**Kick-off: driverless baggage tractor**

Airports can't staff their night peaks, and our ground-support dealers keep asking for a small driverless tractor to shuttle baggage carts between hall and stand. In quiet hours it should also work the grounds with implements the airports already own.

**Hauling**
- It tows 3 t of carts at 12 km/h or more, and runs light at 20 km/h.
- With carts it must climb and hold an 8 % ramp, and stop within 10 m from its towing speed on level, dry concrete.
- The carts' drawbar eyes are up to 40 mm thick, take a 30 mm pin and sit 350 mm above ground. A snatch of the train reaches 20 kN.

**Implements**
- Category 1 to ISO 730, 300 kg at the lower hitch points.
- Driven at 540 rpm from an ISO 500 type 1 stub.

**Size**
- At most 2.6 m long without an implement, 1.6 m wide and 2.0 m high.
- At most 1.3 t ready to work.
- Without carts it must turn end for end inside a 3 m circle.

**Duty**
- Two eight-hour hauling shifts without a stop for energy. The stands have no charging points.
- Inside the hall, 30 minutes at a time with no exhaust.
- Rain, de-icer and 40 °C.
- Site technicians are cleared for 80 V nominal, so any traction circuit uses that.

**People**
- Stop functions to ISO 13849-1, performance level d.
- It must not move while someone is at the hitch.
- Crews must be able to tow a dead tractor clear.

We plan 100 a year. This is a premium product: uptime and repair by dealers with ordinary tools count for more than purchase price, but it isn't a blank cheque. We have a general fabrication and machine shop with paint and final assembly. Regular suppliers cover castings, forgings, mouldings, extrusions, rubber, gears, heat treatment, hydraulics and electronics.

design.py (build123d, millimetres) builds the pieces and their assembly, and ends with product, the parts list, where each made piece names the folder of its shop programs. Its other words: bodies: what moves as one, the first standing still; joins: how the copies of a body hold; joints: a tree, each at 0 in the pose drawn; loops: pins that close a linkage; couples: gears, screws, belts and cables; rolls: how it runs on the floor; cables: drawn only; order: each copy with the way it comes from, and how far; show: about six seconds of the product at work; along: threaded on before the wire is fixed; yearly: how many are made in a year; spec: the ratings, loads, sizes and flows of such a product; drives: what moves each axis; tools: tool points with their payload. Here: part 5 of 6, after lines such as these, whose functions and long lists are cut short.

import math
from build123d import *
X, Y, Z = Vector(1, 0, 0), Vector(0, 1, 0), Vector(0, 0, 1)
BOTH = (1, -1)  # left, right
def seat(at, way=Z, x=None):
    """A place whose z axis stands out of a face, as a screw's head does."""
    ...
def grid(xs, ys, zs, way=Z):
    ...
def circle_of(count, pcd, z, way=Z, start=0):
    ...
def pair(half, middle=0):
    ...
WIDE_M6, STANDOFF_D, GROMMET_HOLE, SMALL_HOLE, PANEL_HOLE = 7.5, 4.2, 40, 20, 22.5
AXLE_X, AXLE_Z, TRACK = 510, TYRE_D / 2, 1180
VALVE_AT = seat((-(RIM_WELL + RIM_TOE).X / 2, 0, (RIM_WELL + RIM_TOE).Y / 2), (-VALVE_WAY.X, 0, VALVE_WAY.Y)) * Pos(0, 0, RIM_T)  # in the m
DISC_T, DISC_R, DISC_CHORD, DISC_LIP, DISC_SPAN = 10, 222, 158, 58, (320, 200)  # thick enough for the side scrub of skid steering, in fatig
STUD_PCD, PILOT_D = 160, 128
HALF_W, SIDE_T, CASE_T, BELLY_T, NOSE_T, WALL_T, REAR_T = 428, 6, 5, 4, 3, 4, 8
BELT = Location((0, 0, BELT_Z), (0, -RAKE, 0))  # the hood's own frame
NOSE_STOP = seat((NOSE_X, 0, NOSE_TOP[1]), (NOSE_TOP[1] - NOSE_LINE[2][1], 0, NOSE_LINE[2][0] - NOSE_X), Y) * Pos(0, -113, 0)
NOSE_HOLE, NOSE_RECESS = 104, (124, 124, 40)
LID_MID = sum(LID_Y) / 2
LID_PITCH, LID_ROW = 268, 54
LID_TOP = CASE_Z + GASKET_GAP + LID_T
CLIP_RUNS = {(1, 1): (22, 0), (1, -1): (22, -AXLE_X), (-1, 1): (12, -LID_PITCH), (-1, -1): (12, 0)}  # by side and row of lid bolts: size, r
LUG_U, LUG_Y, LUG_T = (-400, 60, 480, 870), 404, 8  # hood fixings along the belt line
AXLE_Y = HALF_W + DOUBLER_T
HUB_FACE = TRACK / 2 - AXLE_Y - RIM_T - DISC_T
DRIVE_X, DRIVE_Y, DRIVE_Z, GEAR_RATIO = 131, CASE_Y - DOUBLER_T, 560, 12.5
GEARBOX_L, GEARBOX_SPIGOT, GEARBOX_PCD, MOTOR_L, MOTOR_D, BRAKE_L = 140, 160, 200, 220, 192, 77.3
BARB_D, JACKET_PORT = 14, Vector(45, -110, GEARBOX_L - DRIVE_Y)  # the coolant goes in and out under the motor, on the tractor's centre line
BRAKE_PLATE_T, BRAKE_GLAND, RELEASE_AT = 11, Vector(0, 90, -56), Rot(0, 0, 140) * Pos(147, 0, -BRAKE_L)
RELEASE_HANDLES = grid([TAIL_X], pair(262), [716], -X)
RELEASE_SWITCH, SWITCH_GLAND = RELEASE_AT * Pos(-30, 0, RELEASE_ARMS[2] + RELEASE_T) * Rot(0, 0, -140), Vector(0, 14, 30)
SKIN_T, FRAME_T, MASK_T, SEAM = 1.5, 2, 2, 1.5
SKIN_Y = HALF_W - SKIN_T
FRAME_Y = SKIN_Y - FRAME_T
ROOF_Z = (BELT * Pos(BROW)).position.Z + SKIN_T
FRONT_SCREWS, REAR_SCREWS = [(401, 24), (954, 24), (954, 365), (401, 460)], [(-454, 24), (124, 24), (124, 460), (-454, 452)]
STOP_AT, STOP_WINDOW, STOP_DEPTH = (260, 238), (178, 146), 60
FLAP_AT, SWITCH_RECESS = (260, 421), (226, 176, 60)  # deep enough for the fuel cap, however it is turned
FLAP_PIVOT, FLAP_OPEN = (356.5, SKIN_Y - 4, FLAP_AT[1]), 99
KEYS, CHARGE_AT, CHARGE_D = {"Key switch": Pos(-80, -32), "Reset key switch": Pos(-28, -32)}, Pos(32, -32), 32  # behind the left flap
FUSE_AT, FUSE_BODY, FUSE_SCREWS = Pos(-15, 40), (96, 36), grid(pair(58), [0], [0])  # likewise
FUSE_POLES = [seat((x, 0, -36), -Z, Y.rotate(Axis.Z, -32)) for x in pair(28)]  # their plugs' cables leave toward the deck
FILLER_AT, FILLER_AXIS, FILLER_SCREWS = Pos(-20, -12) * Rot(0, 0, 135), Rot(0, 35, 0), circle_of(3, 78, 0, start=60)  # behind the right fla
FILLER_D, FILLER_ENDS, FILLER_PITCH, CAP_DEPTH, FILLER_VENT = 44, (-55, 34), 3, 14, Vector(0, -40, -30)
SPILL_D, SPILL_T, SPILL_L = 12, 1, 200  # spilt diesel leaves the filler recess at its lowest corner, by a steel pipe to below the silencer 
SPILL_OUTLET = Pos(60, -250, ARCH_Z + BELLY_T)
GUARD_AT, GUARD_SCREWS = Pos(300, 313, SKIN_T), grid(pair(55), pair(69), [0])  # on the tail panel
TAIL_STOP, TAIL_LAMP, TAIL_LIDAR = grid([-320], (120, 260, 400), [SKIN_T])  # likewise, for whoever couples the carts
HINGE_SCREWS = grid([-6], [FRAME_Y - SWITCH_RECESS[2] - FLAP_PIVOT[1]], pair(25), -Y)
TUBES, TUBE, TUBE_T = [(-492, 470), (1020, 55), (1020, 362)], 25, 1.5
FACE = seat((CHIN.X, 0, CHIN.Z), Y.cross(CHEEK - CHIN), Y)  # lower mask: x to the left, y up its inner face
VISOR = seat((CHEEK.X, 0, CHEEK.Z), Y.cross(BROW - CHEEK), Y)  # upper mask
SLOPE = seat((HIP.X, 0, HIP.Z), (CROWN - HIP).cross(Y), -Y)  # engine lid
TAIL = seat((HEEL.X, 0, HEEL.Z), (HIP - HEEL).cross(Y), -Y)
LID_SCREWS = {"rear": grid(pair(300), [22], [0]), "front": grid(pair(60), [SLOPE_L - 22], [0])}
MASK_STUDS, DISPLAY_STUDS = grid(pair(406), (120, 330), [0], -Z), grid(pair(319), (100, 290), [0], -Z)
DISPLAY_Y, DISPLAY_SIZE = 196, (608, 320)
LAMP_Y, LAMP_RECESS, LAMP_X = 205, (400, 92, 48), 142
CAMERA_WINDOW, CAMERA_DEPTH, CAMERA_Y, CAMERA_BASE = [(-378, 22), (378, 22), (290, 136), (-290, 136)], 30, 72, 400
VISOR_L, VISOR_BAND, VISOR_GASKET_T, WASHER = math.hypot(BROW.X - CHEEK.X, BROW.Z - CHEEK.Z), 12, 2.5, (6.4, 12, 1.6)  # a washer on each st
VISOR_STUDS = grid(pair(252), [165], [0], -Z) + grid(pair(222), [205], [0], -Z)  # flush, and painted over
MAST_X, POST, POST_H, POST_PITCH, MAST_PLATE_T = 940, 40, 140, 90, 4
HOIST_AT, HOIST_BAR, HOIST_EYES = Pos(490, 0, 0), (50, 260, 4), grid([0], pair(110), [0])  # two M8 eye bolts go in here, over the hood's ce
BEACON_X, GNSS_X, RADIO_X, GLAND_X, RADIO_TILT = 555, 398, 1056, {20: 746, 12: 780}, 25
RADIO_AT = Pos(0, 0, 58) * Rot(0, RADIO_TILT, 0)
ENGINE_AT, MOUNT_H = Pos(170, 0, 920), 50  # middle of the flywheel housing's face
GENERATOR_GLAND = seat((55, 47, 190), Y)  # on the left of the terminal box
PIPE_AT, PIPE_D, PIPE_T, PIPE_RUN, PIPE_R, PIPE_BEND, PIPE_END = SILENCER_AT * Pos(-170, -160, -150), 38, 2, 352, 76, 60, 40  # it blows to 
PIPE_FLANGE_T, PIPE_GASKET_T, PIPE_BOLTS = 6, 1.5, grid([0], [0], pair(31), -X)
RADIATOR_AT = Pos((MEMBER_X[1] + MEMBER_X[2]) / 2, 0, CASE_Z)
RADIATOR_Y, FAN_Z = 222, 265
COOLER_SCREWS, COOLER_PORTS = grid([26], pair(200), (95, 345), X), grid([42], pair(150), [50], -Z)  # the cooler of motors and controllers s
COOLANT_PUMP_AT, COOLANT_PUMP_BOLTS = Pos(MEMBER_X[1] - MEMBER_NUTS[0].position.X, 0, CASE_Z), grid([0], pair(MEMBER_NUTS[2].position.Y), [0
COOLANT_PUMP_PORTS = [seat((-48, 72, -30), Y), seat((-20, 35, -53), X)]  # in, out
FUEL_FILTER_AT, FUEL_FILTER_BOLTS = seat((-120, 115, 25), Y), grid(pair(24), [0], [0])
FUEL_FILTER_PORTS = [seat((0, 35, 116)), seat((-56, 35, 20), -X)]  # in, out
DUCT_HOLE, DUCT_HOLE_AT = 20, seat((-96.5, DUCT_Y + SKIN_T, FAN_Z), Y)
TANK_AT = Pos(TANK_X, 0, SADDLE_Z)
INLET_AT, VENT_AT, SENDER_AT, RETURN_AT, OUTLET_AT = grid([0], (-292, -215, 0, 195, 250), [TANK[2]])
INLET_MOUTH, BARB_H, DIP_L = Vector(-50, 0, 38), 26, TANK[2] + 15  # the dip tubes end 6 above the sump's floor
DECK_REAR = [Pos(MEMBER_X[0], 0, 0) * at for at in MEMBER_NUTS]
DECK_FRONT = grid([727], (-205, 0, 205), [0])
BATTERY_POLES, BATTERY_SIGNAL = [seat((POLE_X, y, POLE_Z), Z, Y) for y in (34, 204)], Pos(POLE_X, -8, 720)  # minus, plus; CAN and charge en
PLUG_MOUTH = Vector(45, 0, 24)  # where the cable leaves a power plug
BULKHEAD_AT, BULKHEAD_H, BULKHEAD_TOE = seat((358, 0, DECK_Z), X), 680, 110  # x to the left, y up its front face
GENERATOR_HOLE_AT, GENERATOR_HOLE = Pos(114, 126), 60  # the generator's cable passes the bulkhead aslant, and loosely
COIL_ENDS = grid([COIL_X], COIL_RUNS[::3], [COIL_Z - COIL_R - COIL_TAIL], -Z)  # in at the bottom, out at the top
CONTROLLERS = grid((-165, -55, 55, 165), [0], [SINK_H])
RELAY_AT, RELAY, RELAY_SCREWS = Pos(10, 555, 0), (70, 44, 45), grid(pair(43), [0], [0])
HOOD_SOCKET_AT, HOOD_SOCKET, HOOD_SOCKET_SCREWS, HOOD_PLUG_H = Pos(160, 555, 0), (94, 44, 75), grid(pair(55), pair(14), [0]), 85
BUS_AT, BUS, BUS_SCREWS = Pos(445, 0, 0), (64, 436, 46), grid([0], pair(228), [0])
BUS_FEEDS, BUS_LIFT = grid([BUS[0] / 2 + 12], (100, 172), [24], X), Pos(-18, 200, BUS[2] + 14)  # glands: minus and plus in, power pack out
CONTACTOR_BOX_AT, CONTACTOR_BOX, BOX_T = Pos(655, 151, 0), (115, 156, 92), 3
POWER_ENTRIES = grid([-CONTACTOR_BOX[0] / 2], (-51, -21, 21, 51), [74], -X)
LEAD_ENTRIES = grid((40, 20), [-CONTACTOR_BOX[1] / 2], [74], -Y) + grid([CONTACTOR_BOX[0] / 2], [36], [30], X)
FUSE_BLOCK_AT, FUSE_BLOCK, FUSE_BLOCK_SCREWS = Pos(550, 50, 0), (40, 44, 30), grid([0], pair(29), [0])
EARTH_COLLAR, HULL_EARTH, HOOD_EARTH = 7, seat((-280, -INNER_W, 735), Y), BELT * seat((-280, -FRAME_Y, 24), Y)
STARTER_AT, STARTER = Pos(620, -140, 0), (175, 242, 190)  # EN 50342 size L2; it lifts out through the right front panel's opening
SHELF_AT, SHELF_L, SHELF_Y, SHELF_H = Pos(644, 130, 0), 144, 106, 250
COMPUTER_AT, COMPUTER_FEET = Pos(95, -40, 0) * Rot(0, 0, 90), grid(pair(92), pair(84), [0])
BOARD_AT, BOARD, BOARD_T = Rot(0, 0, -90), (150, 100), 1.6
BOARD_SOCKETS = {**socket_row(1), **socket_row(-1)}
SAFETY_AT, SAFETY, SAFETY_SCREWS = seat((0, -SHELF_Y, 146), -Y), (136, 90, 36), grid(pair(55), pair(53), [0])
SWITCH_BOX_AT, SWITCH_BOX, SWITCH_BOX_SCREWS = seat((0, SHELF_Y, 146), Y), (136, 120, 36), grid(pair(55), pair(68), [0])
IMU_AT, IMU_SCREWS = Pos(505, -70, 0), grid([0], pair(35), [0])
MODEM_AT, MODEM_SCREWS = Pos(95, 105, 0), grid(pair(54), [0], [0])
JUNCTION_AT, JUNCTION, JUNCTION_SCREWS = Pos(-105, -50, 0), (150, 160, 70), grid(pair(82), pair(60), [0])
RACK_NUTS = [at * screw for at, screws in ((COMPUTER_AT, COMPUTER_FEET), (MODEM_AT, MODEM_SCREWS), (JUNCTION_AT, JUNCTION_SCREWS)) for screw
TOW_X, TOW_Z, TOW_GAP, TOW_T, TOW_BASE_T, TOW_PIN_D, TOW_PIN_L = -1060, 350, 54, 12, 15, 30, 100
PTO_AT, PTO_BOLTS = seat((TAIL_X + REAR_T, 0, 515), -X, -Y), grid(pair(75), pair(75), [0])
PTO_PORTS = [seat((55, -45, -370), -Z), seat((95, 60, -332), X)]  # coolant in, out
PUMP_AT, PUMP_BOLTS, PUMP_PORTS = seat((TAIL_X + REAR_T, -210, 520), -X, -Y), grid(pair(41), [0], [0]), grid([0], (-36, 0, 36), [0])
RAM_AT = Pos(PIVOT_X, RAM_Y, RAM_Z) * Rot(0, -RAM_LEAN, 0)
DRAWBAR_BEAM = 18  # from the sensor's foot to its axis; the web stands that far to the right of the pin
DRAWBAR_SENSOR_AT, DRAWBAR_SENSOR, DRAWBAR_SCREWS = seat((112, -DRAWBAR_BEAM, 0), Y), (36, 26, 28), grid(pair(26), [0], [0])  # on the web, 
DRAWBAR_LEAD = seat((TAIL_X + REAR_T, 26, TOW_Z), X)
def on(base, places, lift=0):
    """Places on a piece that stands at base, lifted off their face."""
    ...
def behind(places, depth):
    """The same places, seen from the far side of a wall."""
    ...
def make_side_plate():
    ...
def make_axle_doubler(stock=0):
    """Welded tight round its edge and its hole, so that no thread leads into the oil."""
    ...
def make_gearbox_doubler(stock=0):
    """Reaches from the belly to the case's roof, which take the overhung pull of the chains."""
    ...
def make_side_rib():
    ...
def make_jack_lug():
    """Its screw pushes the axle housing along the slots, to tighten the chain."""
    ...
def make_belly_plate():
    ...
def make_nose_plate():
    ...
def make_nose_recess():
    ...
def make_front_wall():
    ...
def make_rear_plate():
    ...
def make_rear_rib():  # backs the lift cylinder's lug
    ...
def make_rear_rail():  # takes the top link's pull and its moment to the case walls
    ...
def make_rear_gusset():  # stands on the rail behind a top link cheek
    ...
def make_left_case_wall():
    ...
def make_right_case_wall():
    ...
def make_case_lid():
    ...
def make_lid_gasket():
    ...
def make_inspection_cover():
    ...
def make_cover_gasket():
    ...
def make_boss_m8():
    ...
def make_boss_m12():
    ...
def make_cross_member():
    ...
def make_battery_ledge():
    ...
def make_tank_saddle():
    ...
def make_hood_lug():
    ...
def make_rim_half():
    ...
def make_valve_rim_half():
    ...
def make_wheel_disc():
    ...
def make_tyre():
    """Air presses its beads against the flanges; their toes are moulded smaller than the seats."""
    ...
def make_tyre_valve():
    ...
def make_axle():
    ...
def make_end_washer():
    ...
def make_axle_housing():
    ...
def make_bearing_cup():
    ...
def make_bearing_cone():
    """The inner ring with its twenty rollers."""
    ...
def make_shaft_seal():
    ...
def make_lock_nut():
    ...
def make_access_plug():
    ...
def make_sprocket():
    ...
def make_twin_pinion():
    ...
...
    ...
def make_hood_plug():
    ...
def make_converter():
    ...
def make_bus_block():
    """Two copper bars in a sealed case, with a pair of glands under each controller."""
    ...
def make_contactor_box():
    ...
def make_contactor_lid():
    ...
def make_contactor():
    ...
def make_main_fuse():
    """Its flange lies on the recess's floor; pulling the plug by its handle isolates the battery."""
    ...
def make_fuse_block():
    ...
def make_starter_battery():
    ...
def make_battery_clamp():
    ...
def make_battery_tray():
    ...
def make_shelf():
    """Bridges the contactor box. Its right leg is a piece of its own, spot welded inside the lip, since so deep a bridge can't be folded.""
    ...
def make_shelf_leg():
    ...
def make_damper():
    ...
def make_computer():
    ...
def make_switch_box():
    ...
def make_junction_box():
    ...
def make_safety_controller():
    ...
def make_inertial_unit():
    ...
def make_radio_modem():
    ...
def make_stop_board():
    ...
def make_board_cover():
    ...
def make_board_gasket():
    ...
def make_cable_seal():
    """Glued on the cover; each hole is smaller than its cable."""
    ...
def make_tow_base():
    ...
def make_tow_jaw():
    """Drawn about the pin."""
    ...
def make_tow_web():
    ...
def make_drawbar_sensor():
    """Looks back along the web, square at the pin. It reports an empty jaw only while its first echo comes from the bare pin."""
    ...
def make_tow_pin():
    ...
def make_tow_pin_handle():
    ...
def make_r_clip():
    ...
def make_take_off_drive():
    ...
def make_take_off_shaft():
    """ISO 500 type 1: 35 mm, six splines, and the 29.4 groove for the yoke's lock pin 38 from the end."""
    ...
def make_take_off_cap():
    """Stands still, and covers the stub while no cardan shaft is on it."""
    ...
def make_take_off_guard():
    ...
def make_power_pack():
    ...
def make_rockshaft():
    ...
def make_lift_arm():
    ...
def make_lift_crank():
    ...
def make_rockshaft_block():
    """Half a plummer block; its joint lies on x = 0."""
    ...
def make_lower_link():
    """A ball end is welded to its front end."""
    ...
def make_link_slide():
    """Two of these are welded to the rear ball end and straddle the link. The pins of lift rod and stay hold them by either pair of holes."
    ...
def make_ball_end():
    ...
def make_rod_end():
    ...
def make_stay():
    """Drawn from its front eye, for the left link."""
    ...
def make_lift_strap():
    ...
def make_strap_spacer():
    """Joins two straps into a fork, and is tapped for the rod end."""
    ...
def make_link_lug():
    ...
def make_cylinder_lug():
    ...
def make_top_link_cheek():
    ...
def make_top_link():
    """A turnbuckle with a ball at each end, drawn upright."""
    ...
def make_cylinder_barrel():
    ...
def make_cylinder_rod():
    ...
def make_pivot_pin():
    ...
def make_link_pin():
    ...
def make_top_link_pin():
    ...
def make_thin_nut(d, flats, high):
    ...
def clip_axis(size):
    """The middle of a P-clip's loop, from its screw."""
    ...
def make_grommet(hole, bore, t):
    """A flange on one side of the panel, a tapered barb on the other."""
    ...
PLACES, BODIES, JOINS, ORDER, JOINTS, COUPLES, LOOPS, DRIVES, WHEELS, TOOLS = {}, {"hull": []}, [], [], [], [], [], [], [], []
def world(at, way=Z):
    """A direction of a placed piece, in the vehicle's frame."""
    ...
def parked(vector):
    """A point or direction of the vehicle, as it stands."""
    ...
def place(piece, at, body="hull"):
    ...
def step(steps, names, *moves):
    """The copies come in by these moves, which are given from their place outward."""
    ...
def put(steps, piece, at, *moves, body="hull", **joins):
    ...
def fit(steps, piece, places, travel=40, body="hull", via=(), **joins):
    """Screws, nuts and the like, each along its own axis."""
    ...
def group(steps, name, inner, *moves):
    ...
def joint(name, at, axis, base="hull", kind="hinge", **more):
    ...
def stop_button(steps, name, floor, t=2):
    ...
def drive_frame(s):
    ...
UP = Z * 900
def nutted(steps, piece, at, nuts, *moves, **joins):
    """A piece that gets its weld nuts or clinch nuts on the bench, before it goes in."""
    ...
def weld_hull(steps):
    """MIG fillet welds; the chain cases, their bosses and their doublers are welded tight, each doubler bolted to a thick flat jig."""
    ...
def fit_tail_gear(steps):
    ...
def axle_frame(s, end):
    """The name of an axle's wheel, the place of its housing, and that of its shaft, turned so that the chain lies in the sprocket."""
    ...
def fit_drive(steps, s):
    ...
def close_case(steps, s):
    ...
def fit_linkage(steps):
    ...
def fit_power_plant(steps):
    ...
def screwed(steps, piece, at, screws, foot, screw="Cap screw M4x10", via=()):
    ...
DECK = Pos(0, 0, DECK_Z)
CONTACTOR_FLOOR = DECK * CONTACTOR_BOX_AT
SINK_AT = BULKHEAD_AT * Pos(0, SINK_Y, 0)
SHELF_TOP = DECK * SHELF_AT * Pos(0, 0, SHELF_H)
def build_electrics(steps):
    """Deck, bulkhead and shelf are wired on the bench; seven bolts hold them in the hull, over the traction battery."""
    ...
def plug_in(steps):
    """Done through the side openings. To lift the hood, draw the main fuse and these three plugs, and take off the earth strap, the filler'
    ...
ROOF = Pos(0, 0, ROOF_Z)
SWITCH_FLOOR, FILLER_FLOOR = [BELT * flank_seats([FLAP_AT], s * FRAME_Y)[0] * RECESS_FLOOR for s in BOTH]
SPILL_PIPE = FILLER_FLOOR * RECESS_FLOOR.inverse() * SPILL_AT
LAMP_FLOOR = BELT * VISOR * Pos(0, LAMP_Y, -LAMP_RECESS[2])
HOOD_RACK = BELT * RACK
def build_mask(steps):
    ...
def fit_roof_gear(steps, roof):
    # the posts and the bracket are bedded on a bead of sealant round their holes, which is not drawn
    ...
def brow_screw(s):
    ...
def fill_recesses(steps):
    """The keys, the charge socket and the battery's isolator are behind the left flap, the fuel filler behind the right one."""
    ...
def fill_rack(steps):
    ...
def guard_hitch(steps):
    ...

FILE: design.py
def build_hood(steps):
    """Outside corners are TIG welded and dressed, and the filler recess is welded tight all round; frames, ledges and the bearer are spot welded."""
    roof = put(steps, "Roof", ROOF)
    put(steps, "Mast bearer", ROOF * Pos(MAST_X, 0, -SKIN_T), -Z * 50, weld=roof)
    bar_at = ROOF * HOIST_AT * Pos(0, 0, -SKIN_T)
    nutted(steps, "Hoist bar", bar_at, [("Weld nut M8", behind(on(bar_at, HOIST_EYES), HOIST_BAR[2]))], -Z * 50, weld=roof)
    ledges = {"front": put(steps, "Front ledge", BELT, -Z * 50, weld=roof)}
    brows, flanks, frames = [], [], []
    for s, side in zip(BOTH, ("Left", "Right")):
        brows.append(nutted(steps, side + " brow", BELT, [("Clinch nut M6", behind([brow_screw(s)], SKIN_T))], Y * s * 100, weld=roof))
        flanks.append(put(inner := [], side + " flank", BELT, weld=brows[-1]))
        frames.append(put(inner, side + " frame", BELT, -Y * s * 300, weld=flanks[-1]))
        fit(inner, "Clinch nut M6", behind(on(BELT, flank_seats(FRONT_SCREWS + REAR_SCREWS, s * SKIN_Y)), FRAME_T), press=frames[-1])
        for piece, spot in (("Stop recess", STOP_AT), ("Switch recess" if s > 0 else "Filler recess", FLAP_AT)):
            put(inner, piece, BELT * flank_seats([spot], s * FRAME_Y)[0], -Y * s * 300, weld=frames[-1])
        if s < 0:
            fit(inner, "Spill pipe", [SPILL_PIPE], weld="Filler recess-1")
        group(steps, side.lower() + " hood side", inner, Y * s * 200)
        if s > 0:
            tubes = step(steps, [place("Cross tube", BELT * Pos(u, 0, v)) for u, v in TUBES], -Y * 100)
        JOINS.extend([tube, frames[-1], "weld"] for tube in tubes)
    nutted(steps, "Computer rack", HOOD_RACK, [("Clinch nut M4", behind(on(HOOD_RACK, RACK_NUTS), FRAME_T))], world(HOOD_RACK) * 50, -UP, weld=tubes[1:])
    arch_at = BELT * VISOR * Pos(0, 0, -WASHER[2])
    arch = put(steps, "Visor frame", arch_at, world(arch_at) * 50, weld=[roof, *brows])
    fit(steps, "Earth stud", [HOOD_EARTH], weld=frames[1])
    tail = nutted(steps, "Tail panel", BELT * TAIL, [("Clinch nut M6", behind(on(BELT * TAIL * GUARD_AT, GUARD_SCREWS), SKIN_T))], -X * 100, weld=flanks)
    ledges["rear"] = put(steps, "Rear ledge", BELT, X * 100, UP, weld=tail)
    for end, ledge in ledges.items():
        fit(steps, "Clinch nut M6", behind(on(BELT * SLOPE, LID_SCREWS[end]), FRAME_T), 10, press=ledge)
    fit_roof_gear(steps, roof)
    fill_recesses(steps)
    fill_rack(steps)
    guard_hitch(steps)
    for s, side in zip(BOTH, ("left", "right")):
        stop_button(steps, side + " stop", BELT * flank_seats([STOP_AT], s * (FRAME_Y - STOP_DEPTH))[0])
        fit(steps, "Button screw M6x12", [brow_screw(s)])
        at, flap = BELT * Pos(FLAP_PIVOT[0], s * FLAP_PIVOT[1], FLAP_PIVOT[2]) * Rot(90 - 90 * s, 0, 0), side + " flap"
        hinge = step(steps, [place("Hinge base", at), place("Hinge leaf", at, flap)], Y * s * 80)
        fit(steps, "Cap screw M4x8", on(at, HINGE_SCREWS, 2))
        put(steps, "Switch flap", at, Y * s * 30, body=flap, glue=hinge[1])
        joint(flap, at, -world(at), range=[0, FLAP_OPEN], holds_by=hinge)
    fit(steps, "Visor gasket", [arch_at * Pos(0, 0, WASHER[2] / 2)], glue=arch)
    build_mask(mask := [])
    group(steps, "face", mask, world(BELT * FACE) * 13, world(arch_at) * 200)
    fit(steps, "Locking nut M6", on(arch_at, VISOR_STUDS, FRAME_T), 20, via=(-X * 220, -UP))
    for s in BOTH:
        fit(steps, "Locking nut M6", [at for at in on(BELT * FACE, MASK_STUDS, FRAME_T) if at.position.Y * s > 0], 50, via=(-Y * s * 60, -X * 150, -UP))


def fit_wheel(steps, s, end):
    name, _, shaft_at = axle_frame(s, end)
    out, at = Y * s, shaft_at * Pos(0, 0, TRACK / 2 - AXLE_Y)
    inner = put(wheel := [], "Rim half", at * Rot(180, 0, 0), body=name)
    outer = put(wheel, "Valve rim half", at, out * 30, body=name, weld=inner)  # airtight, all round
    put(wheel, "Wheel disc", shaft_at * Pos(0, 0, HUB_FACE), -out * 120, body=name, weld=inner)  # each lobe along its tip and both folds' ends, and from outboard across the rim's bore
    fit(wheel, "Tyre valve", [at * VALVE_AT], 30, name, snap=outer)
    tyre = put(wheel, "Tyre", seat(at.position, -Y), out * 250, body=name, press=[inner, outer])  # levered over the flange, then seated by its air
    group(steps, name, wheel, out * 250)
    fit(steps, "Wheel nut", on(shaft_at, circle_of(6, STUD_PCD, HUB_FACE + DISC_T)), 120, name)
    WHEELS.append([name, tyre])


def build_tractor(steps):
    weld_hull(steps)
    fit_tail_gear(steps)
    for s in BOTH:
        fit_drive(steps, s)
        close_case(steps, s)
    fit_linkage(steps)
    fit_power_plant(steps)
    build_electrics(electrics := [])
    group(steps, "electrics", electrics, UP)
    fit(steps, "Bolt M6x16", on(DECK, DECK_REAR, 2) + on(DECK, DECK_FRONT), 24)
    fit(steps, "Power plug", BATTERY_POLES, snap="Traction battery-1")
    build_hood(hood := [])
    group(steps, "hood", hood, Z * 1000)
    for s in BOTH:
        fit(steps, "Bolt M8x12", on(BELT, grid(LUG_U, [s * LUG_Y], [FRAME_T])), 80, via=[Y * s * 100])
    fit(steps, "Locking nut M6", on(Pos(), [HULL_EARTH, HOOD_EARTH], EARTH_COLLAR), 50, via=(Z * 150, -Y * 200))
    plug_in(steps)
    put(steps, "Exhaust gasket", ENGINE_AT * PIPE_AT, -X * 20, -Y * 200)
    pipe_at = ENGINE_AT * PIPE_AT * Pos(-PIPE_GASKET_T, 0, 0)
    pipe = put(exhaust := [], "Tail pipe", pipe_at)
    put(exhaust, "Pipe flange", pipe_at, X * 20, weld=pipe)
    group(steps, "exhaust", exhaust, -X * 450)
    fit(steps, "Bolt M8x16", on(pipe_at, PIPE_BOLTS, PIPE_FLANGE_T), 450)
    screwed(steps, "Exhaust guard", BELT * TAIL * GUARD_AT, GUARD_SCREWS, SKIN_T, "Button screw M6x12", [world(BELT * TAIL) * 100])
    put(steps, "Engine lid", BELT, world(BELT * SLOPE) * 200)
    fit(steps, "Button screw M6x12", on(BELT * SLOPE, LID_SCREWS["rear"] + LID_SCREWS["front"], SKIN_T))
    for s in BOTH:
        for piece in ("Front panel", "Rear panel"):
            put(steps, piece, BELT * Pos(0, s * (SKIN_Y + SKIN_T / 2), 0), Y * s * 40)
        fit(steps, "Button screw M6x12", on(BELT, flank_seats(FRONT_SCREWS + REAR_SCREWS, s * HALF_W)))
        for end in BOTH:
            fit_wheel(steps, s, end)


build_tractor(ORDER)


# ---------------------------------------------------------------- cables and hoses
# small plugs, ring lugs, hose clips and the ties that bundle the thin leads and hold them to the hood are not drawn
CABLES = []
ORANGE, RED, DARK = "#e2620e rubber", "red rubber", "black rubber"


def cable(d, finish, *corners, radii=(), last="hull"):
    """A cable by way of corners, each rounded; it ends on the body last."""
    corners = [Vector(p) for p in corners]
    ways = [(b - a).normalized() for a, b in zip(corners, corners[1:])]
    marks = [(corners[0], ways[0])]
    for corner, a, b, r in zip(corners[1:], ways, ways[1:], [*radii] + [3.4 * d] * len(ways)):
        back = r * max(math.tan(math.radians(a.get_angle(b) / 2)), 0.25)
        marks += [(p, way) for p, way in ((corner - a * back, a), (corner + b * back, b)) if min((p - q).length for q in (marks[-1][0], corners[-1])) > d / 2]
    through = [["hull", parked(p), parked(way)] for p, way in marks] + [[last, parked(corners[-1]), parked(ways[-1])]]
    CABLES.append({"d": d, "finish": finish, "through": through})


def leaving(at, spot, way):
    """A socket on a placed piece, and the first corner beyond it."""
    return [(at * Pos(Vector(spot) + way * k)).position for k in (0, 1)]


def port(at, run):
    """A gland or barb that points along its place's z axis, and the first corner beyond it."""
    return leaving(at, (0, 0, 0), Z * run)


def to_board(socket, height):
    return leaving(SHELF_TOP * BOARD_AT, (*BOARD_SOCKETS[socket], 8 + BOARD_T), Z * height)[::-1]


def to_computer(y, rise):
    return leaving(HOOD_RACK * COMPUTER_AT, (95, y, 60), X * rise)[::-1]


def to_junction(x, z, rise):
    return leaving(HOOD_RACK * JUNCTION_AT, (x, JUNCTION[1] / 2, z), Y * rise)[::-1]


def to_hood_socket(y, z, run):
    return leaving(BULKHEAD_AT * HOOD_SOCKET_AT, (math.copysign(HOOD_SOCKET[0] / 2, run), y, z), X * run)[::-1]


def to_switch_box(x, rise):
    return leaving(DECK * SHELF_AT * SWITCH_BOX_AT, (x, -math.copysign(SWITCH_BOX[1] / 2, rise), 18), -Y * rise)[::-1]


def to_safety(x, rise):
    return leaving(DECK * SHELF_AT * SAFETY_AT, (x, SAFETY[1] / 2, 18), Y * rise)[::-1]


def to_fuse_block(x, y, height):
    return leaving(DECK * FUSE_BLOCK_AT, (x, y, FUSE_BLOCK[2]), Z * height)[::-1]


def clipped(s, row, front, rear, aside=Vector()):
    """Both ends of a run through the P-clips on a row of lid bolts."""
    loop = clip_axis(CLIP_RUNS[s, row][0])
    return [Vector(x, s * LID_MID + row * (LID_ROW - loop.Y), LID_TOP + loop.Z) + aside for x in (front, rear)]


def bundled(d, angle, front, rear):
    """A run through the left inner row of P-clips, against the loop at an angle."""
    return clipped(1, -1, front, rear, Y.rotate(Axis.X, angle) * (CLIP_RUNS[1, -1][0] - d - 0.4) / 2)


def under_brow(s, z):
    """Both ends of a run along the inside of the hood, above the front panel's opening."""
    return [(BELT * Pos(x, s * y, z)).position for x, y in ((430, 345), (880, 330))]


def lay_power():
    minus, plus = [(at * Pos(PLUG_MOUTH)).position for at in BATTERY_POLES]
    minus_out, minus_in, plus_out, plus_in = [at.position + X * (CONTACTOR_BOX[0] / 2 - 8) for at in on(CONTACTOR_FLOOR, POWER_ENTRIES)]
    front, rear = [leaving(at, PLUG_MOUTH, X * 100) for at in on(SWITCH_FLOOR * FUSE_AT, FUSE_POLES)]
    knee = plus_in + (-102, 0, 102)
    cable(16, DARK, minus, (minus.X, minus_in.Y, minus.Z), minus_in, radii=[50])
    cable(16, RED, plus, (plus.X, rear[0].Y, plus.Z), rear[0])
    cable(16, RED, *front, (knee.X, front[0].Y, knee.Z), knee, plus_in - X * 102, plus_in, radii=[54, 50, 50, 50])
    for start, feed in zip((minus_out, plus_out), on(DECK * BUS_AT, BUS_FEEDS)):
        cable(16, DARK if start is minus_out else RED, start, start - X * 78, *port(feed, 24)[::-1])
    units = on(SINK_AT, CONTROLLERS)
    for at in units:
        cable(14, RED, *leaving(at, CONTROLLER_PORTS["plus"], -Y * 194))
        cable(14, DARK, *leaving(at, CONTROLLER_PORTS["minus"], -Y * 194))
    runs = [(152, (275, -165, 780), (DRIVE_X, -165, 684), (DRIVE_X, -64, 684)),  # left motor
            (156, (275, -110, 776), (170, -105, 720), (-173, -72, 720), (-310, -96, 515), (-364, -105, 515)),  # take-off
            (152, (275, 165, 780), (-DRIVE_X, 165, 684), (-DRIVE_X, 64, 684))]  # right motor
    for at, (drop, *run) in zip(units[:2] + units[3:], runs):
        cable(24, ORANGE, *leaving(at, CONTROLLER_PORTS["phases"], -Y * drop), *run)
    start, end = leaving(units[2], CONTROLLER_PORTS["phases"], -Y * 112), port(ENGINE_AT * GENERATOR_GLAND, 148)
    cable(32, ORANGE, *start, (end[1].X, end[1].Y, start[1].Z), *end[::-1], radii=(112, 130, 130))  # generator: the loop lets the set sway on its rubber mounts
    run = bundled(9, 270, 468, -520)
    cable(9, ORANGE, *port(DECK * BUS_AT * BUS_LIFT, 32), (482, 252, 775), (510, 300, 702), *run, (-585, 243, run[1].Z), (-585, 243, 630), (-585, -100, 630), (-585, -175, 590))  # power pack


def lay_supplies():
    """The converters hang on the battery's side of the contactors, since the 24 V rail has to close these."""
    for finish, entry, stud, y in zip((RED, DARK), on(CONTACTOR_FLOOR, LEAD_ENTRIES), on(CONTACTOR_FLOOR, POWER_ENTRIES[::-2]), (38, 50)):
        x, _, z = entry.position
        cable(6, finish, (CONTACTOR_FLOOR.position.X + 8, stud.position.Y, z), (x, stud.position.Y - 16, z), (x, y, z), (600, y, 712), (570, y, 712))
    for s in BOTH:
        cable(8, ORANGE, *to_fuse_block(-12, 14 * s, 206)[::-1], (492, 50 + 70 * s, 930), (496, s * 252, 930), (398, s * 252, 1000), (398, s * 252, 1300), (398, s * 202.5, 1300))
    relay_at = BULKHEAD_AT * RELAY_AT
    cable(8, ORANGE, *to_fuse_block(-12, 0, 525)[::-1], *leaving(relay_at, (15, 0, RELAY[2]), Z * 50)[::-1])
    cable(10, ORANGE, *to_hood_socket(0, 25, -68))  # charge relay to hood socket: both poles and the pilot
    cable(4, DARK, *leaving(BATTERY_SIGNAL, (3, -3, 0), Z * 130), (520, -11, 900), (520, -11, 1249), *leaving(relay_at, (-15, 0, RELAY[2]), Z * 50)[::-1])  # the battery's charge enable
    for s, socket, rise in ((1, -12, 520), (-1, 14, 540)):  # 24 V and 12 V, and each converter's enable lead
        cable(12, DARK, (378, s * 120, 1364), (378, s * 120, 900 + rise), *to_switch_box(socket, rise))
        cable(4, DARK, (378, s * 120 - 16, 1364), (378, s * 120 - 16, 900 + rise), *to_switch_box(socket + 12, rise))
    cable(12, DARK, *to_switch_box(-30, 349)[::-1], *to_hood_socket(0, 60, 47))  # the hood's 24 V and 12 V circuits, and CAN
    minus, plus = [at.position for at in on(DECK * STARTER_AT, grid([-62], pair(95), [STARTER[2] - 1]))]
    cable(8, RED, plus, plus + Z * 29, (512, -190, 912), (512, -50, 912), *to_fuse_block(12, -14, 188))  # starter battery to its fuse
    cable(8, RED, *to_switch_box(-45, 72)[::-1], (565, 225, 972), *to_fuse_block(12, 14, 248))  # and on to the switch box
    cable(10, DARK, *to_switch_box(-58, 50)[::-1], (548, 215, 950), (548, 0, 950), minus + Z * 67, minus)  # common minus of both low rails
    run, post = clipped(-1, -1, 484, 40), plus - (9, 0, 9)
    cable(12, RED, post, (500, post.Y, post.Z), (484, -350, post.Z), *run, (40, -140, 770), (40, -140, 870))  # starter, from below and clear of the silencer
    run, post = clipped(-1, 1, 500, -200), minus - (9, 0, 9)
    cable(12, DARK, post, (502, post.Y, post.Z), run[0] + Z * 125, *run, run[1] + Z * 175, (-200, -115, 880))  # engine earth
    lug = (6, 0, EARTH_COLLAR / 2)
    cable(6, DARK, *leaving(HULL_EARTH, lug, X * 34), (-230, -345, 735), (-230, -345, 900), (-230, -115, 900))  # hull earth
    start, end = [leaving(at * Rot(0, 0, 180), lug, X * 34) for at in (HULL_EARTH, HOOD_EARTH)]
    cable(6, DARK, *start, start[1] + Y * 50, end[1] + Y * 52, *end[::-1])  # hood earth
    hole = (RADIATOR_AT * DUCT_HOLE_AT).position
    run = bundled(8, 90, 500, hole.X)
    cable(8, DARK, *to_switch_box(-30, -55)[::-1], *run, (hole.X, run[1].Y, hole.Z), (hole.X, 55, hole.Z))  # radiator fan
    run = bundled(6, 25, 545, -60)
    cable(6, DARK, *to_switch_box(15, -63)[::-1], *run, (-60, run[1].Y, 1020), (-60, 150, 1020))  # engine solenoids and sensors
    run = bundled(5, 200, 500, -200)
    cable(5, DARK, *to_switch_box(-45, -68)[::-1], *run, (-235, 250, run[1].Z), (-235, 250, 636), (-404, 200, 636), (-404, 100, 660), (-404, 50, 660))  # coolant pump

def lay_controls():
    for at in on(SINK_AT, CONTROLLERS)[:3]:  # CAN and torque enable, from controller to controller
        cable(5, DARK, *leaving(at, (13, 80, 83), Z * 24), *leaving(at, (97, 80, 83), Z * 24)[::-1])
    cable(5, DARK, (481, -178, 1140), (512, -178, 1140), (508, 6, 1100), *to_safety(-45, 215))
    cable(5, DARK, (481, 178, 1140), (520, 178, 1140), *to_board("drives", 130))
    safety_at = DECK * SHELF_AT * SAFETY_AT
    cable(4, DARK, *leaving(BATTERY_SIGNAL, (3, 3, 0), Z * 95), *leaving(safety_at, (-SAFETY[0] / 2, -25, 18), -X * 25)[::-1])  # the battery's CAN
    cable(5, DARK, *leaving(DECK * IMU_AT, (-12, 15, 26), Z * 115), *leaving(safety_at, (-SAFETY[0] / 2, -5, 18), -X * 83)[::-1])  # inertial unit
    cable(8, DARK, *to_safety(43, 200)[::-1], *to_board("safety", 131))
    cable(8, DARK, *to_safety(-15, 374)[::-1], (580, 75, 1259), *to_hood_socket(10, 62, -38))  # CAN, the computer's heartbeat and the tail lidar's guard field
    cable(8, DARK, *to_board("hood", 285)[::-1], *to_hood_socket(-10, 62, -45))
    cable(7, DARK, *to_switch_box(43, 150)[::-1], *to_board("supply", 96))
    cable(5, DARK, *to_switch_box(56, 185)[::-1], *to_board("engine", 131))
    run = bundled(5, 152, 492, -500)  # the power pack's torque enable and valve supply
    cable(5, DARK, *to_board("lift", 80)[::-1], (497, 285, 1034), (497, 340, 900), (497, 340, 750), *run, (-600, 235, run[1].Z + 5), (-600, 235, 630), (-600, -100, 630), (-600, -175, 590))
    run = bundled(5, 338, 560, -540)  # its CAN
    cable(5, DARK, *to_switch_box(32, -70)[::-1], *run, (-615, 243, run[1].Z), (-615, 243, 630), (-615, -100, 630), (-615, -175, 590))
    run, hole = clipped(1, -1, 505, -515, Z * 0.5), DRAWBAR_LEAD.position  # drawbar sensor
    cable(4, DARK, *leaving(safety_at, (SAFETY[0] / 2, -20, 18), X * 14), (726, 300, 820), *run, (-630, 243, 735), (-630, 243, hole.Z), (-630, hole.Y, hole.Z),
          hole - X * 60, *leaving(Pos(TOW_X, 0, TOW_Z) * DRAWBAR_SENSOR_AT, (DRAWBAR_SENSOR[0] / 2, 0, DRAWBAR_BEAM), X * 60)[::-1])
    for s, side in zip(BOTH, ("left", "right")):  # each motor's tail lies on the far side of the hull
        brake_at, x, y = drive_frame(s) * Pos(0, 0, -GEARBOX_L - MOTOR_L), s * DRIVE_X, -s * 232
        cable(6, DARK, *leaving(brake_at, (0, 38, -BRAKE_L - 18), Y * 32), (x, y - s * 7, 630), (x, y - s * 7, 808), (440, y - s * 7, 808), (440, y - s * 10, 1120), (440, -s * 217, 1120))
        start, end = leaving(brake_at, BRAKE_GLAND, Y * 17), to_board(side + " brake", 246)
        cable(5, DARK, *start, start[1] - X * s * 40, (x - s * 40, y + s * 5, 667), (x - s * 40, y + s * 5, 820), (470, y + s * 5, 820), (470, y + s * 5, end[0].Z), *[(485, end[0].Y, end[0].Z)] * (s > 0), *end)
        start, end = leaving(brake_at * RELEASE_SWITCH, SWITCH_GLAND, Y * 24), to_board(side + " release", 226)
        cable(5, DARK, *start, (start[1].X, y + s * 11, start[1].Z), (start[1].X, y + s * 11, 809), (482, y + s * 11, 809), (482, y + s * 11, end[0].Z), (497, end[0].Y, end[0].Z), *end)
        start, end = port(brake_at * RELEASE_AT, -38), leaving(RELEASE_HANDLES[s > 0], (0, 0, -34), -Z * 45)  # Bowden cable of the hand release
        cable(6, DARK, *start, *[(-200, start[1].Y, start[1].Z)] * (s > 0), (-250, start[1].Y, 610), (end[1].X, end[1].Y, 630), *end[::-1])
    start = leaving(NOSE_STOP, (0, 0, -NOSE_T - NOSE_RECESS[2] - 42), -Z * 19)
    cable(5, DARK, *start, start[1] + Z * 126, (850, 110, 924), *to_board("nose stop", 100))
    start = leaving(CONTACTOR_FLOOR * LEAD_ENTRIES[2], (0, 0, 31 - CONTACTOR_BOX[0] / 2), Z * 50)  # coils and mirror contacts
    cable(6, DARK, *start, (start[1].X, 155, 1024), *to_board("contactors", 70))
    cable(5, DARK, *leaving(CONTACTOR_FLOOR, (0, 5, 30), -Y * 10))
    cable(4, DARK, *leaving(TANK_AT * SENDER_AT, (0, 0, 22), Z * 16), (735, 254, 935), (735, 254, 870), (712, 254, 870))  # fuel level


def lay_hood_harness():
    """Every lead of the hood ends on its rack; one trunk goes from there to the hood plug."""
    start = leaving(BULKHEAD_AT * HOOD_SOCKET_AT, (0, 0, HOOD_SOCKET[2] + HOOD_PLUG_H), Z * 110)
    cable(20, DARK, *start, start[1] + (140, 0, 70), *to_junction(-55, 50, 200))
    lidar, modem_at = ROOF_Z + POST_H + MAST_PLATE_T + 11, HOOD_RACK * MODEM_AT
    cable(10, DARK, (MAST_X - 66, 0, lidar), (GLAND_X[20], 0, lidar - 14), (GLAND_X[20], 0, 1300), *to_computer(30, 110), radii=[115])
    cable(4, DARK, *leaving(ROOF * Pos(RADIO_X, 0, 0) * RADIO_AT, (-50, 0, -3), -X * 60), (GLAND_X[12], 0, lidar - 45), (GLAND_X[12], 0, 1400), *leaving(modem_at, (0, 37, 16), Y * 60)[::-1], radii=(70, 70))
    cable(5, DARK, (GNSS_X, 0, ROOF_Z - 10), (GNSS_X, 0, 1510), (800, -125, 1510), *to_computer(-50, 290))
    cable(5, DARK, (BEACON_X, 0, ROOF_Z - 8), (BEACON_X, 0, 1520), (800, 42, 1510), *to_junction(63, 45, 350))
    cable(7, DARK, *leaving(BELT * VISOR, (0, CAMERA_Y, -99), -Z * 60), *to_computer(50, 150))
    start = leaving(BELT * FACE, (-60, DISPLAY_Y, -34), -Z * 24)
    cable(6, DARK, *start, start[1] + (0, -165, 90), start[1] + (-70, -165, 110), *to_computer(-70, 60))
    start = leaving(BELT * FACE, (60, DISPLAY_Y, -34), -Z * 24)
    cable(6, DARK, *start, start[1] + Y * 165, *leaving(HOOD_RACK * JUNCTION_AT, (-JUNCTION[0] / 2, 35, 35), -X * 45)[::-1])
    cable(7, DARK, *to_junction(63, 30, 60)[::-1], *to_computer(70, 50))  # 24 V, CAN, heartbeat and the tail lidar's guard field
    cable(6, DARK, *leaving(modem_at, (10, 10, 32), Z * 28), to_computer(-10, 1)[1])
    cable(5, DARK, *leaving(modem_at, (-47, 15, 16), -X * 90), to_junction(63, 16, 1)[1])  # radio stop
    for x, socket in zip((-LAMP_X, 0, LAMP_X), (45, 10, -25)):
        cable(5, DARK, *leaving(LAMP_FLOOR, (x, 0, -8), -Z * 40), *to_junction(socket, 30, 350))
    for at, depth, z, end in ((TAIL_LIDAR, 12, 538, to_computer(-30, 275)), (TAIL_LAMP, 42, 530, to_junction(48, 58, 291)), (TAIL_STOP, 42, 522, to_junction(33, 58, 283))):
        start = leaving(BELT * TAIL * at, (0, 0, -depth), -Z * 24)
        cable(5, DARK, *start, *[(BELT * Pos(88 - z, 385, v)).position for v in (400, z)], *under_brow(1, z), *end)
    for at, run, z, socket in zip(KEYS.values(), (20, 28), (514, 506), (18, 3)):
        cable(5, DARK, *leaving(SWITCH_FLOOR * at, (0, 0, -42), -Z * run), *under_brow(1, z), *to_junction(socket, 58, z - 239))
    cable(10, ORANGE, *leaving(SWITCH_FLOOR * CHARGE_AT, (0, 0, -42), -Z * 66), *under_brow(1, 495), *to_junction(-13, 58, 256))
    for s, run, corners, z, socket in ((1, 42, [(390, 280, 400)], 484, -30), (-1, 20, [(195, -305, 400), (195, -335, 525)], 525, 63)):
        start = leaving(BELT * flank_seats([STOP_AT], s * (FRAME_Y - STOP_DEPTH))[0], (0, 0, -42), -Z * run)
        cable(5, DARK, *start, *[(BELT * Pos(p)).position for p in corners], *under_brow(s, z), *to_junction(socket, 58, z - 239))


def lay_hoses():
    neck_at = FILLER_FLOOR * FILLER_AT * FILLER_AXIS
    cable(46, DARK, *leaving(neck_at, (0, 0, FILLER_ENDS[0]), -Z * 60), (455, -345, 985), *leaving(TANK_AT * INLET_AT, INLET_MOUTH, -X * 90)[::-1], radii=[80])  # filler; the starter battery passes over it
    cable(10, DARK, *leaving(neck_at, FILLER_VENT, -Y * 45), (470, -385, 1005), (740, -345, 990), *leaving(TANK_AT * VENT_AT, (0, 0, BARB_H), Z * 50)[::-1])  # tank vent
    cable(16, DARK, *leaving(SPILL_PIPE, (0, 0, SPILL_L), Z * 50), (170, -258, 760), (170, -258, 600), *leaving(SPILL_OUTLET, (0, 0, -BELLY_T - 4), Z * 75)[::-1])  # spill
    filter_in, filter_out = on(ENGINE_AT * FUEL_FILTER_AT, FUEL_FILTER_PORTS)
    feed, back = clipped(1, 1, 600, 50, -Z * 5.3), clipped(1, 1, 560, 85, Z * 5.3)
    cable(10, DARK, *leaving(TANK_AT * OUTLET_AT, (0, 0, BARB_H), Z * 50), (735, 365, 983), (735, 365, feed[0].Z + 4), *feed, *port(filter_in, 70)[::-1])
    cable(10, DARK, *port(filter_out, 50), (-56, 135, 990))
    cable(10, DARK, *leaving(TANK_AT * RETURN_AT, (0, 0, BARB_H), Z * 50), (705, 345, 983), (705, 345, back[0].Z + 4), *back, (100, 260, 1050), (60, 120, 1050), (0, 120, 1050))
    (cooler_out, cooler_in), (pump_in, pump_out), (drive_in, drive_out) = on(RADIATOR_AT, COOLER_PORTS), on(COOLANT_PUMP_AT, COOLANT_PUMP_PORTS), on(PTO_AT, PTO_PORTS)
    outer, inner, z = DRIVE_X + JACKET_PORT.X, DRIVE_X - JACKET_PORT.X, DRIVE_Z + JACKET_PORT.Y
    cable(16, DARK, cooler_out.position, *port(pump_in, 78)[::-1])
    cable(16, DARK, *port(pump_out, 83), (-275, 0, z), (-outer, 0, z))
    cable(16, DARK, (-inner, 0, z), (inner, 0, z))
    plate_in, plate_out = on(SINK_AT, COIL_ENDS)
    cable(16, DARK, (outer, 0, z), (240, 0, z), (240, -258, z), (240, -258, 860), *port(plate_in, 80)[::-1])
    cable(16, DARK, *port(plate_out, 105), (215, -258, 900), (215, -258, 430), (-60, -112, 430), (-235, -55, 440), *port(drive_in, 45)[::-1])
    cable(16, DARK, *port(drive_out, 55), cooler_in.position)
    cable(30, DARK, *leaving(ENGINE_AT, (-440, 50, 235), -X * 93.5))
    cable(30, DARK, *leaving(ENGINE_AT, (-428, 200, 40), -Z * 105), (RADIATOR_AT * Pos(50, 200, FAN_Z - 100)).position)
    for d, row, reach, z, inlet in ((10, -36, 42, 415, 59), (5, 0, 58, 436, 71), (10, 36, 74, 450, 84)):  # lift, stroke sensor and lower
        start, end = leaving(PUMP_AT, (0, row, 24), Z * reach), leaving(RAM_AT, (0, -55, inlet), -Y * 60)[::-1]
        cable(d, DARK, *start, (start[1].X, start[1].Y, z), (start[1].X, -20, z), *end, last="cylinder")


lay_power()
lay_supplies()
lay_controls()
lay_hood_harness()
lay_hoses()


def copies(piece, part):
    return [at * part for at in PLACES[piece]]


if __name__ == "__main__":
    assembly = Compound(children=[
        *copies("Belly plate", make_belly_plate()),  # Belly plate
        *copies("Front wall", make_front_wall()),  # Front wall
        *copies("Left case wall", make_left_case_wall()),  # Left case wall
        *copies("Right case wall", make_right_case_wall()),  # Right case wall
        *copies("Battery ledge", make_battery_ledge()),  # Battery ledge
        *copies("Cross member", make_cross_member()),  # Cross member
        *copies("Nose plate", make_nose_plate()),  # Nose plate
        *copies("Nose recess", make_nose_recess()),  # Nose recess
        *copies("Hood lug", make_hood_lug()),  # Hood lug
        *copies("Tank saddle", make_tank_saddle()),  # Tank saddle
        *copies("Take-off guard", make_take_off_guard()),  # Take-off guard
        *copies("Case lid", make_case_lid()),  # Case lid
        *copies("Inspection cover", make_inspection_cover()),  # Inspection cover
        *copies("Radiator bracket", make_radiator_bracket()),  # Radiator bracket
        *copies("Tank strap", make_tank_strap()),  # Tank strap
        *copies("Battery clamp", make_battery_clamp()),  # Battery clamp
        *copies("Side plate", make_side_plate()),  # Side plate
        *copies("Axle doubler", make_axle_doubler()),  # Axle doubler
        *copies("Gearbox doubler", make_gearbox_doubler()),  # Gearbox doubler
        *copies("Side rib", make_side_rib()),  # Side rib
        *copies("Jack lug", make_jack_lug()),  # Jack lug
        *copies("Rear plate", make_rear_plate()),  # Rear plate
        *copies("Rear rib", make_rear_rib()),  # Rear rib
        *copies("Rear rail", make_rear_rail()),  # Rear rail
        *copies("Rear gusset", make_rear_gusset()),  # Rear gusset
        *copies("Boss M8", make_boss_m8()),  # Boss M8
        *copies("Boss M12", make_boss_m12()),  # Boss M12
        *copies("Link lug", make_link_lug()),  # Link lug
        *copies("Cylinder lug", make_cylinder_lug()),  # Cylinder lug
        *copies("Top link cheek", make_top_link_cheek()),  # Top link cheek
        *copies("Tow base", make_tow_base()),  # Tow base
        *copies("Tow web", make_tow_web()),  # Tow web
        *copies("Tow jaw", make_tow_jaw()),  # Tow jaw
        *copies("Rockshaft", make_rockshaft()),  # Rockshaft
        *copies("Lift crank", make_lift_crank()),  # Lift crank
        *copies("Lift arm", make_lift_arm()),  # Lift arm
        *copies("Lower link", make_lower_link()),  # Lower link
        *copies("Link slide", make_link_slide()),  # Link slide
        *copies("Strap spacer", make_strap_spacer()),  # Strap spacer
        *copies("Lift strap", make_lift_strap()),  # Lift strap
        *copies("Roof", make_roof()),  # Roof
        *copies("Front ledge", make_front_ledge()),  # Front ledge
        *copies("Rear ledge", make_rear_ledge()),  # Rear ledge
        *copies("Left brow", make_left_brow()),  # Left brow
        *copies("Right brow", make_right_brow()),  # Right brow
        *copies("Left flank", make_left_flank()),  # Left flank
        *copies("Right flank", make_right_flank()),  # Right flank
        *copies("Left frame", make_left_frame()),  # Left frame
        *copies("Right frame", make_right_frame()),  # Right frame
        *copies("Visor frame", make_visor_frame()),  # Visor frame
        *copies("Switch recess", make_switch_recess()),  # Switch recess
        *copies("Filler recess", make_filler_recess()),  # Filler recess
        *copies("Spill pipe", make_spill_pipe()),  # Spill pipe
        *copies("Tail panel", make_tail_panel()),  # Tail panel
        *copies("Engine lid", make_engine_lid()),  # Engine lid
        *copies("Front panel", make_front_panel()),  # Front panel
        *copies("Rear panel", make_rear_panel()),  # Rear panel
        *copies("Switch flap", make_switch_flap()),  # Switch flap
        *copies("Duct side", make_duct_side()),  # Duct side
        *copies("Duct roof", make_duct_roof()),  # Duct roof
        *copies("Duct floor", make_duct_floor()),  # Duct floor
        *copies("Stop recess", make_stop_recess()),  # Stop recess
        *copies("Mask", make_mask()),  # Mask
        *copies("Camera recess", make_camera_recess()),  # Camera recess
        *copies("Lamp recess", make_lamp_recess()),  # Lamp recess
        *copies("Tail pipe", make_tail_pipe()),  # Tail pipe
        *copies("Pipe flange", make_pipe_flange()),  # Pipe flange
        *copies("Exhaust guard", make_exhaust_guard()),  # Exhaust guard
        *copies("Cross tube", make_cross_tube()),  # Cross tube
        *copies("Mast bearer", make_mast_bearer()),  # Mast bearer
        *copies("Computer rack", make_computer_rack()),  # Computer rack
        *copies("Hoist bar", make_hoist_bar()),  # Hoist bar
        *copies("Rim half", make_rim_half()),  # Rim half
        *copies("Valve rim half", make_valve_rim_half()),  # Valve rim half
        *copies("Wheel disc", make_wheel_disc()),  # Wheel disc
        *copies("Deck", make_deck()),  # Deck
        *copies("Battery tray", make_battery_tray()),  # Battery tray
        *copies("Bulkhead", make_bulkhead()),  # Bulkhead
        *copies("Shelf", make_shelf()),  # Shelf
        *copies("Shelf leg", make_shelf_leg()),  # Shelf leg
        *copies("Axle housing", make_axle_housing()),  # Axle housing
        *copies("Axle", make_axle()),  # Axle
        *copies("End washer", make_end_washer()),  # End washer
        *copies("Rockshaft block", make_rockshaft_block()),  # Rockshaft block
        *copies("Pivot pin", make_pivot_pin()),  # Pivot pin
        *copies("Link pin", make_link_pin()),  # Link pin
        *copies("Top link pin", make_top_link_pin()),  # Top link pin
        *copies("Tow pin", make_tow_pin()),  # Tow pin
        *copies("Chain guide", make_chain_guide()),  # Chain guide
        *copies("Lid gasket", make_lid_gasket()),  # Lid gasket
        *copies("Cover gasket", make_cover_gasket()),  # Cover gasket
        *copies("Visor gasket", make_visor_gasket()),  # Visor gasket
        *copies("Tank pad", make_tank_pad()),  # Tank pad
        *copies("Battery pad", make_battery_pad()),  # Battery pad
        *copies("Board gasket", make_board_gasket()),  # Board gasket
        *copies("Cable seal", make_cable_seal()),  # Cable seal
        *copies("Heat mat", make_heat_mat()),  # Heat mat
        *copies("Fuel tank", make_fuel_tank()),  # Fuel tank
        *copies("Cooling plate", make_cooling_plate()),  # Cooling plate
        *copies("Coolant tube", make_coolant_tube()),  # Coolant tube
        *copies("Mast post", make_mast_post()),  # Mast post
        *copies("Mast plate", make_mast_plate()),  # Mast plate
        *copies("Antenna bracket", make_antenna_bracket()),  # Antenna bracket
        *copies("Front glass", make_front_glass()),  # Front glass
        *copies("Stop board", make_stop_board()),  # Stop board
        *copies("Board cover", make_board_cover()),  # Board cover
        *copies("Tyre", make_tyre()),  # Tyre
        *copies("Tyre valve", make_tyre_valve()),  # Tyre valve
        *copies("Bearing cup", make_bearing_cup()),  # Bearing cup
        *copies("Bearing cone", make_bearing_cone()),  # Bearing cone
        *copies("Shaft seal", make_shaft_seal()),  # Shaft seal
        *copies("Lock nut", make_lock_nut()),  # Lock nut
        *copies("Sprocket", make_sprocket()),  # Sprocket
        *copies("Twin pinion", make_twin_pinion()),  # Twin pinion
        *copies("Short chain", make_short_chain()),  # Short chain
        *copies("Long chain", make_long_chain()),  # Long chain
        *copies("Gearbox case", make_gearbox_case()),  # Gearbox case
        *copies("Gearbox output", make_gearbox_output()),  # Gearbox output
        *copies("Gearbox input", make_gearbox_input()),  # Gearbox input
        *copies("Motor stator", make_motor_stator()),  # Motor stator
        *copies("Motor rotor", make_motor_rotor()),  # Motor rotor
        *copies("Brake body", make_brake_body()),  # Brake body
        *copies("Brake disc", make_brake_disc()),  # Brake disc
        *copies("Release handle", make_release_handle()),  # Release handle
        *copies("Release switch", make_release_switch()),  # Release switch
        *copies("Encoder", make_encoder_body()),  # Encoder
        *copies("Encoder hub", make_encoder_hub()),  # Encoder hub
        *copies("Breather", make_breather()),  # Breather
        *copies("Access plug", make_access_plug()),  # Access plug
        *copies("Take-off drive", make_take_off_drive()),  # Take-off drive
        *copies("Take-off shaft", make_take_off_shaft()),  # Take-off shaft
        *copies("Take-off cap", make_take_off_cap()),  # Take-off cap
        *copies("Power pack", make_power_pack()),  # Power pack
        *copies("Cylinder barrel", make_cylinder_barrel()),  # Cylinder barrel
        *copies("Cylinder rod", make_cylinder_rod()),  # Cylinder rod
        *copies("Ball end", make_ball_end()),  # Ball end
        *copies("Rod end", make_rod_end()),  # Rod end
        *copies("Stay", make_stay()),  # Stay
        *copies("Top link", make_top_link()),  # Top link
        *copies("R-clip", make_r_clip()),  # R-clip
        *copies("Tow pin handle", make_tow_pin_handle()),  # Tow pin handle
        *copies("Engine", make_engine()),  # Engine
        *copies("Generator", make_generator()),  # Generator
        *copies("Engine mount", make_engine_mount()),  # Engine mount
        *copies("Air filter", make_air_filter()),  # Air filter
        *copies("Silencer", make_silencer()),  # Silencer
        *copies("Radiator", make_radiator()),  # Radiator
        *copies("Motor cooler", make_motor_cooler()),  # Motor cooler
        *copies("Coolant pump", make_coolant_pump()),  # Coolant pump
        *copies("Fan shroud", make_fan_shroud()),  # Fan shroud
        *copies("Fan rotor", make_fan_rotor()),  # Fan rotor
        *copies("Filler neck", make_filler_neck()),  # Filler neck
        *copies("Fuel cap", make_fuel_cap()),  # Fuel cap
        *copies("Tank inlet", make_tank_inlet()),  # Tank inlet
        *copies("Dip tube", make_dip_tube()),  # Dip tube
        *copies("Vent barb", make_vent_barb()),  # Vent barb
        *copies("Level sender", make_level_sender()),  # Level sender
        *copies("Fuel filter", make_fuel_filter()),  # Fuel filter
        *copies("Traction battery", make_traction_battery()),  # Traction battery
        *copies("Starter battery", make_starter_battery()),  # Starter battery
        *copies("Motor controller", make_motor_controller()),  # Motor controller
        *copies("Converter 24 V", make_converter()),  # Converter 24 V
        *copies("Converter 12 V", make_converter()),  # Converter 12 V
        *copies("Bus block", make_bus_block()),  # Bus block
        *copies("Contactor", make_contactor()),  # Contactor
        *copies("Charge relay", make_charge_relay()),  # Charge relay
        *copies("Contactor box", make_contactor_box()),  # Contactor box
        *copies("Contactor lid", make_contactor_lid()),  # Contactor lid
        *copies("Main fuse", make_main_fuse()),  # Main fuse
        *copies("Power plug", make_power_plug()),  # Power plug
        *copies("Fuse block", make_fuse_block()),  # Fuse block
        *copies("Computer", make_computer()),  # Computer
        *copies("Switch box", make_switch_box()),  # Switch box
        *copies("Junction box", make_junction_box()),  # Junction box
        *copies("Hood socket", make_hood_socket()),  # Hood socket
        *copies("Hood plug", make_hood_plug()),  # Hood plug
        *copies("Safety controller", make_safety_controller()),  # Safety controller
        *copies("Inertial unit", make_inertial_unit()),  # Inertial unit
        *copies("Drawbar sensor", make_drawbar_sensor()),  # Drawbar sensor
        *copies("Radio modem", make_radio_modem()),  # Radio modem
        *copies("Damper", make_damper()),  # Damper
        *copies("Display", make_display()),  # Display
        *copies("Stereo camera", make_stereo_camera()),  # Stereo camera
        *copies("Lens ring", make_lens_ring()),  # Lens ring
        *copies("Head lamp", make_head_lamp()),  # Head lamp
        *copies("Head lamp lens", make_head_lamp_lens()),  # Head lamp lens
        *copies("Light bar", make_light_bar()),  # Light bar
        *copies("Light bar lens", make_light_bar_lens()),  # Light bar lens
        *copies("Lidar", make_lidar_case()),  # Lidar
        *copies("Lidar window", make_lidar_window()),  # Lidar window
        *copies("Tail lidar", make_tail_lidar()),  # Tail lidar
        *copies("Beacon", make_beacon_base()),  # Beacon
        *copies("Beacon lens", make_beacon_lens()),  # Beacon lens
        *copies("Tail lamp", make_tail_lamp()),  # Tail lamp
        *copies("Satellite antenna", make_gnss_base()),  # Satellite antenna
        *copies("Antenna dome", make_gnss_dome()),  # Antenna dome
        *copies("Radio antenna", make_radio_antenna()),  # Radio antenna
        *copies("Stop button", make_stop_body()),  # Stop button
        *copies("Stop button head", make_stop_head()),  # Stop button head
        *copies("Key switch", make_key_switch()),  # Key switch
        *copies("Reset key switch", make_key_switch()),  # Reset key switch
        *copies("Charge socket", make_charge_socket()),  # Charge socket
        *copies("Panel nut", make_panel_nut()),  # Panel nut
        *copies("Socket nut", make_thin_nut(CHARGE_D, 41, 7)),  # Socket nut
        *copies("Hinge base", make_hinge_base()),  # Hinge base
        *copies("Hinge leaf", make_hinge_leaf()),  # Hinge leaf
        *copies("Bulkhead grommet", make_grommet(GROMMET_HOLE, 32, 2)),  # Bulkhead grommet
        *copies("Generator grommet", make_grommet(GENERATOR_HOLE, 50, 2)),  # Generator grommet
        *copies("Duct grommet", make_grommet(DUCT_HOLE, 15, SKIN_T)),  # Duct grommet
        *copies("Tube grommet", make_grommet(SMALL_HOLE, 16, 2)),  # Tube grommet
        *copies("Belly grommet", make_grommet(SMALL_HOLE, 16, BELLY_T)),  # Belly grommet
        *copies("Tail grommet", make_grommet(SMALL_HOLE, 15, REAR_T)),  # Tail grommet
        *copies("Power grommet", make_grommet(20, 16, BOX_T)),  # Power grommet
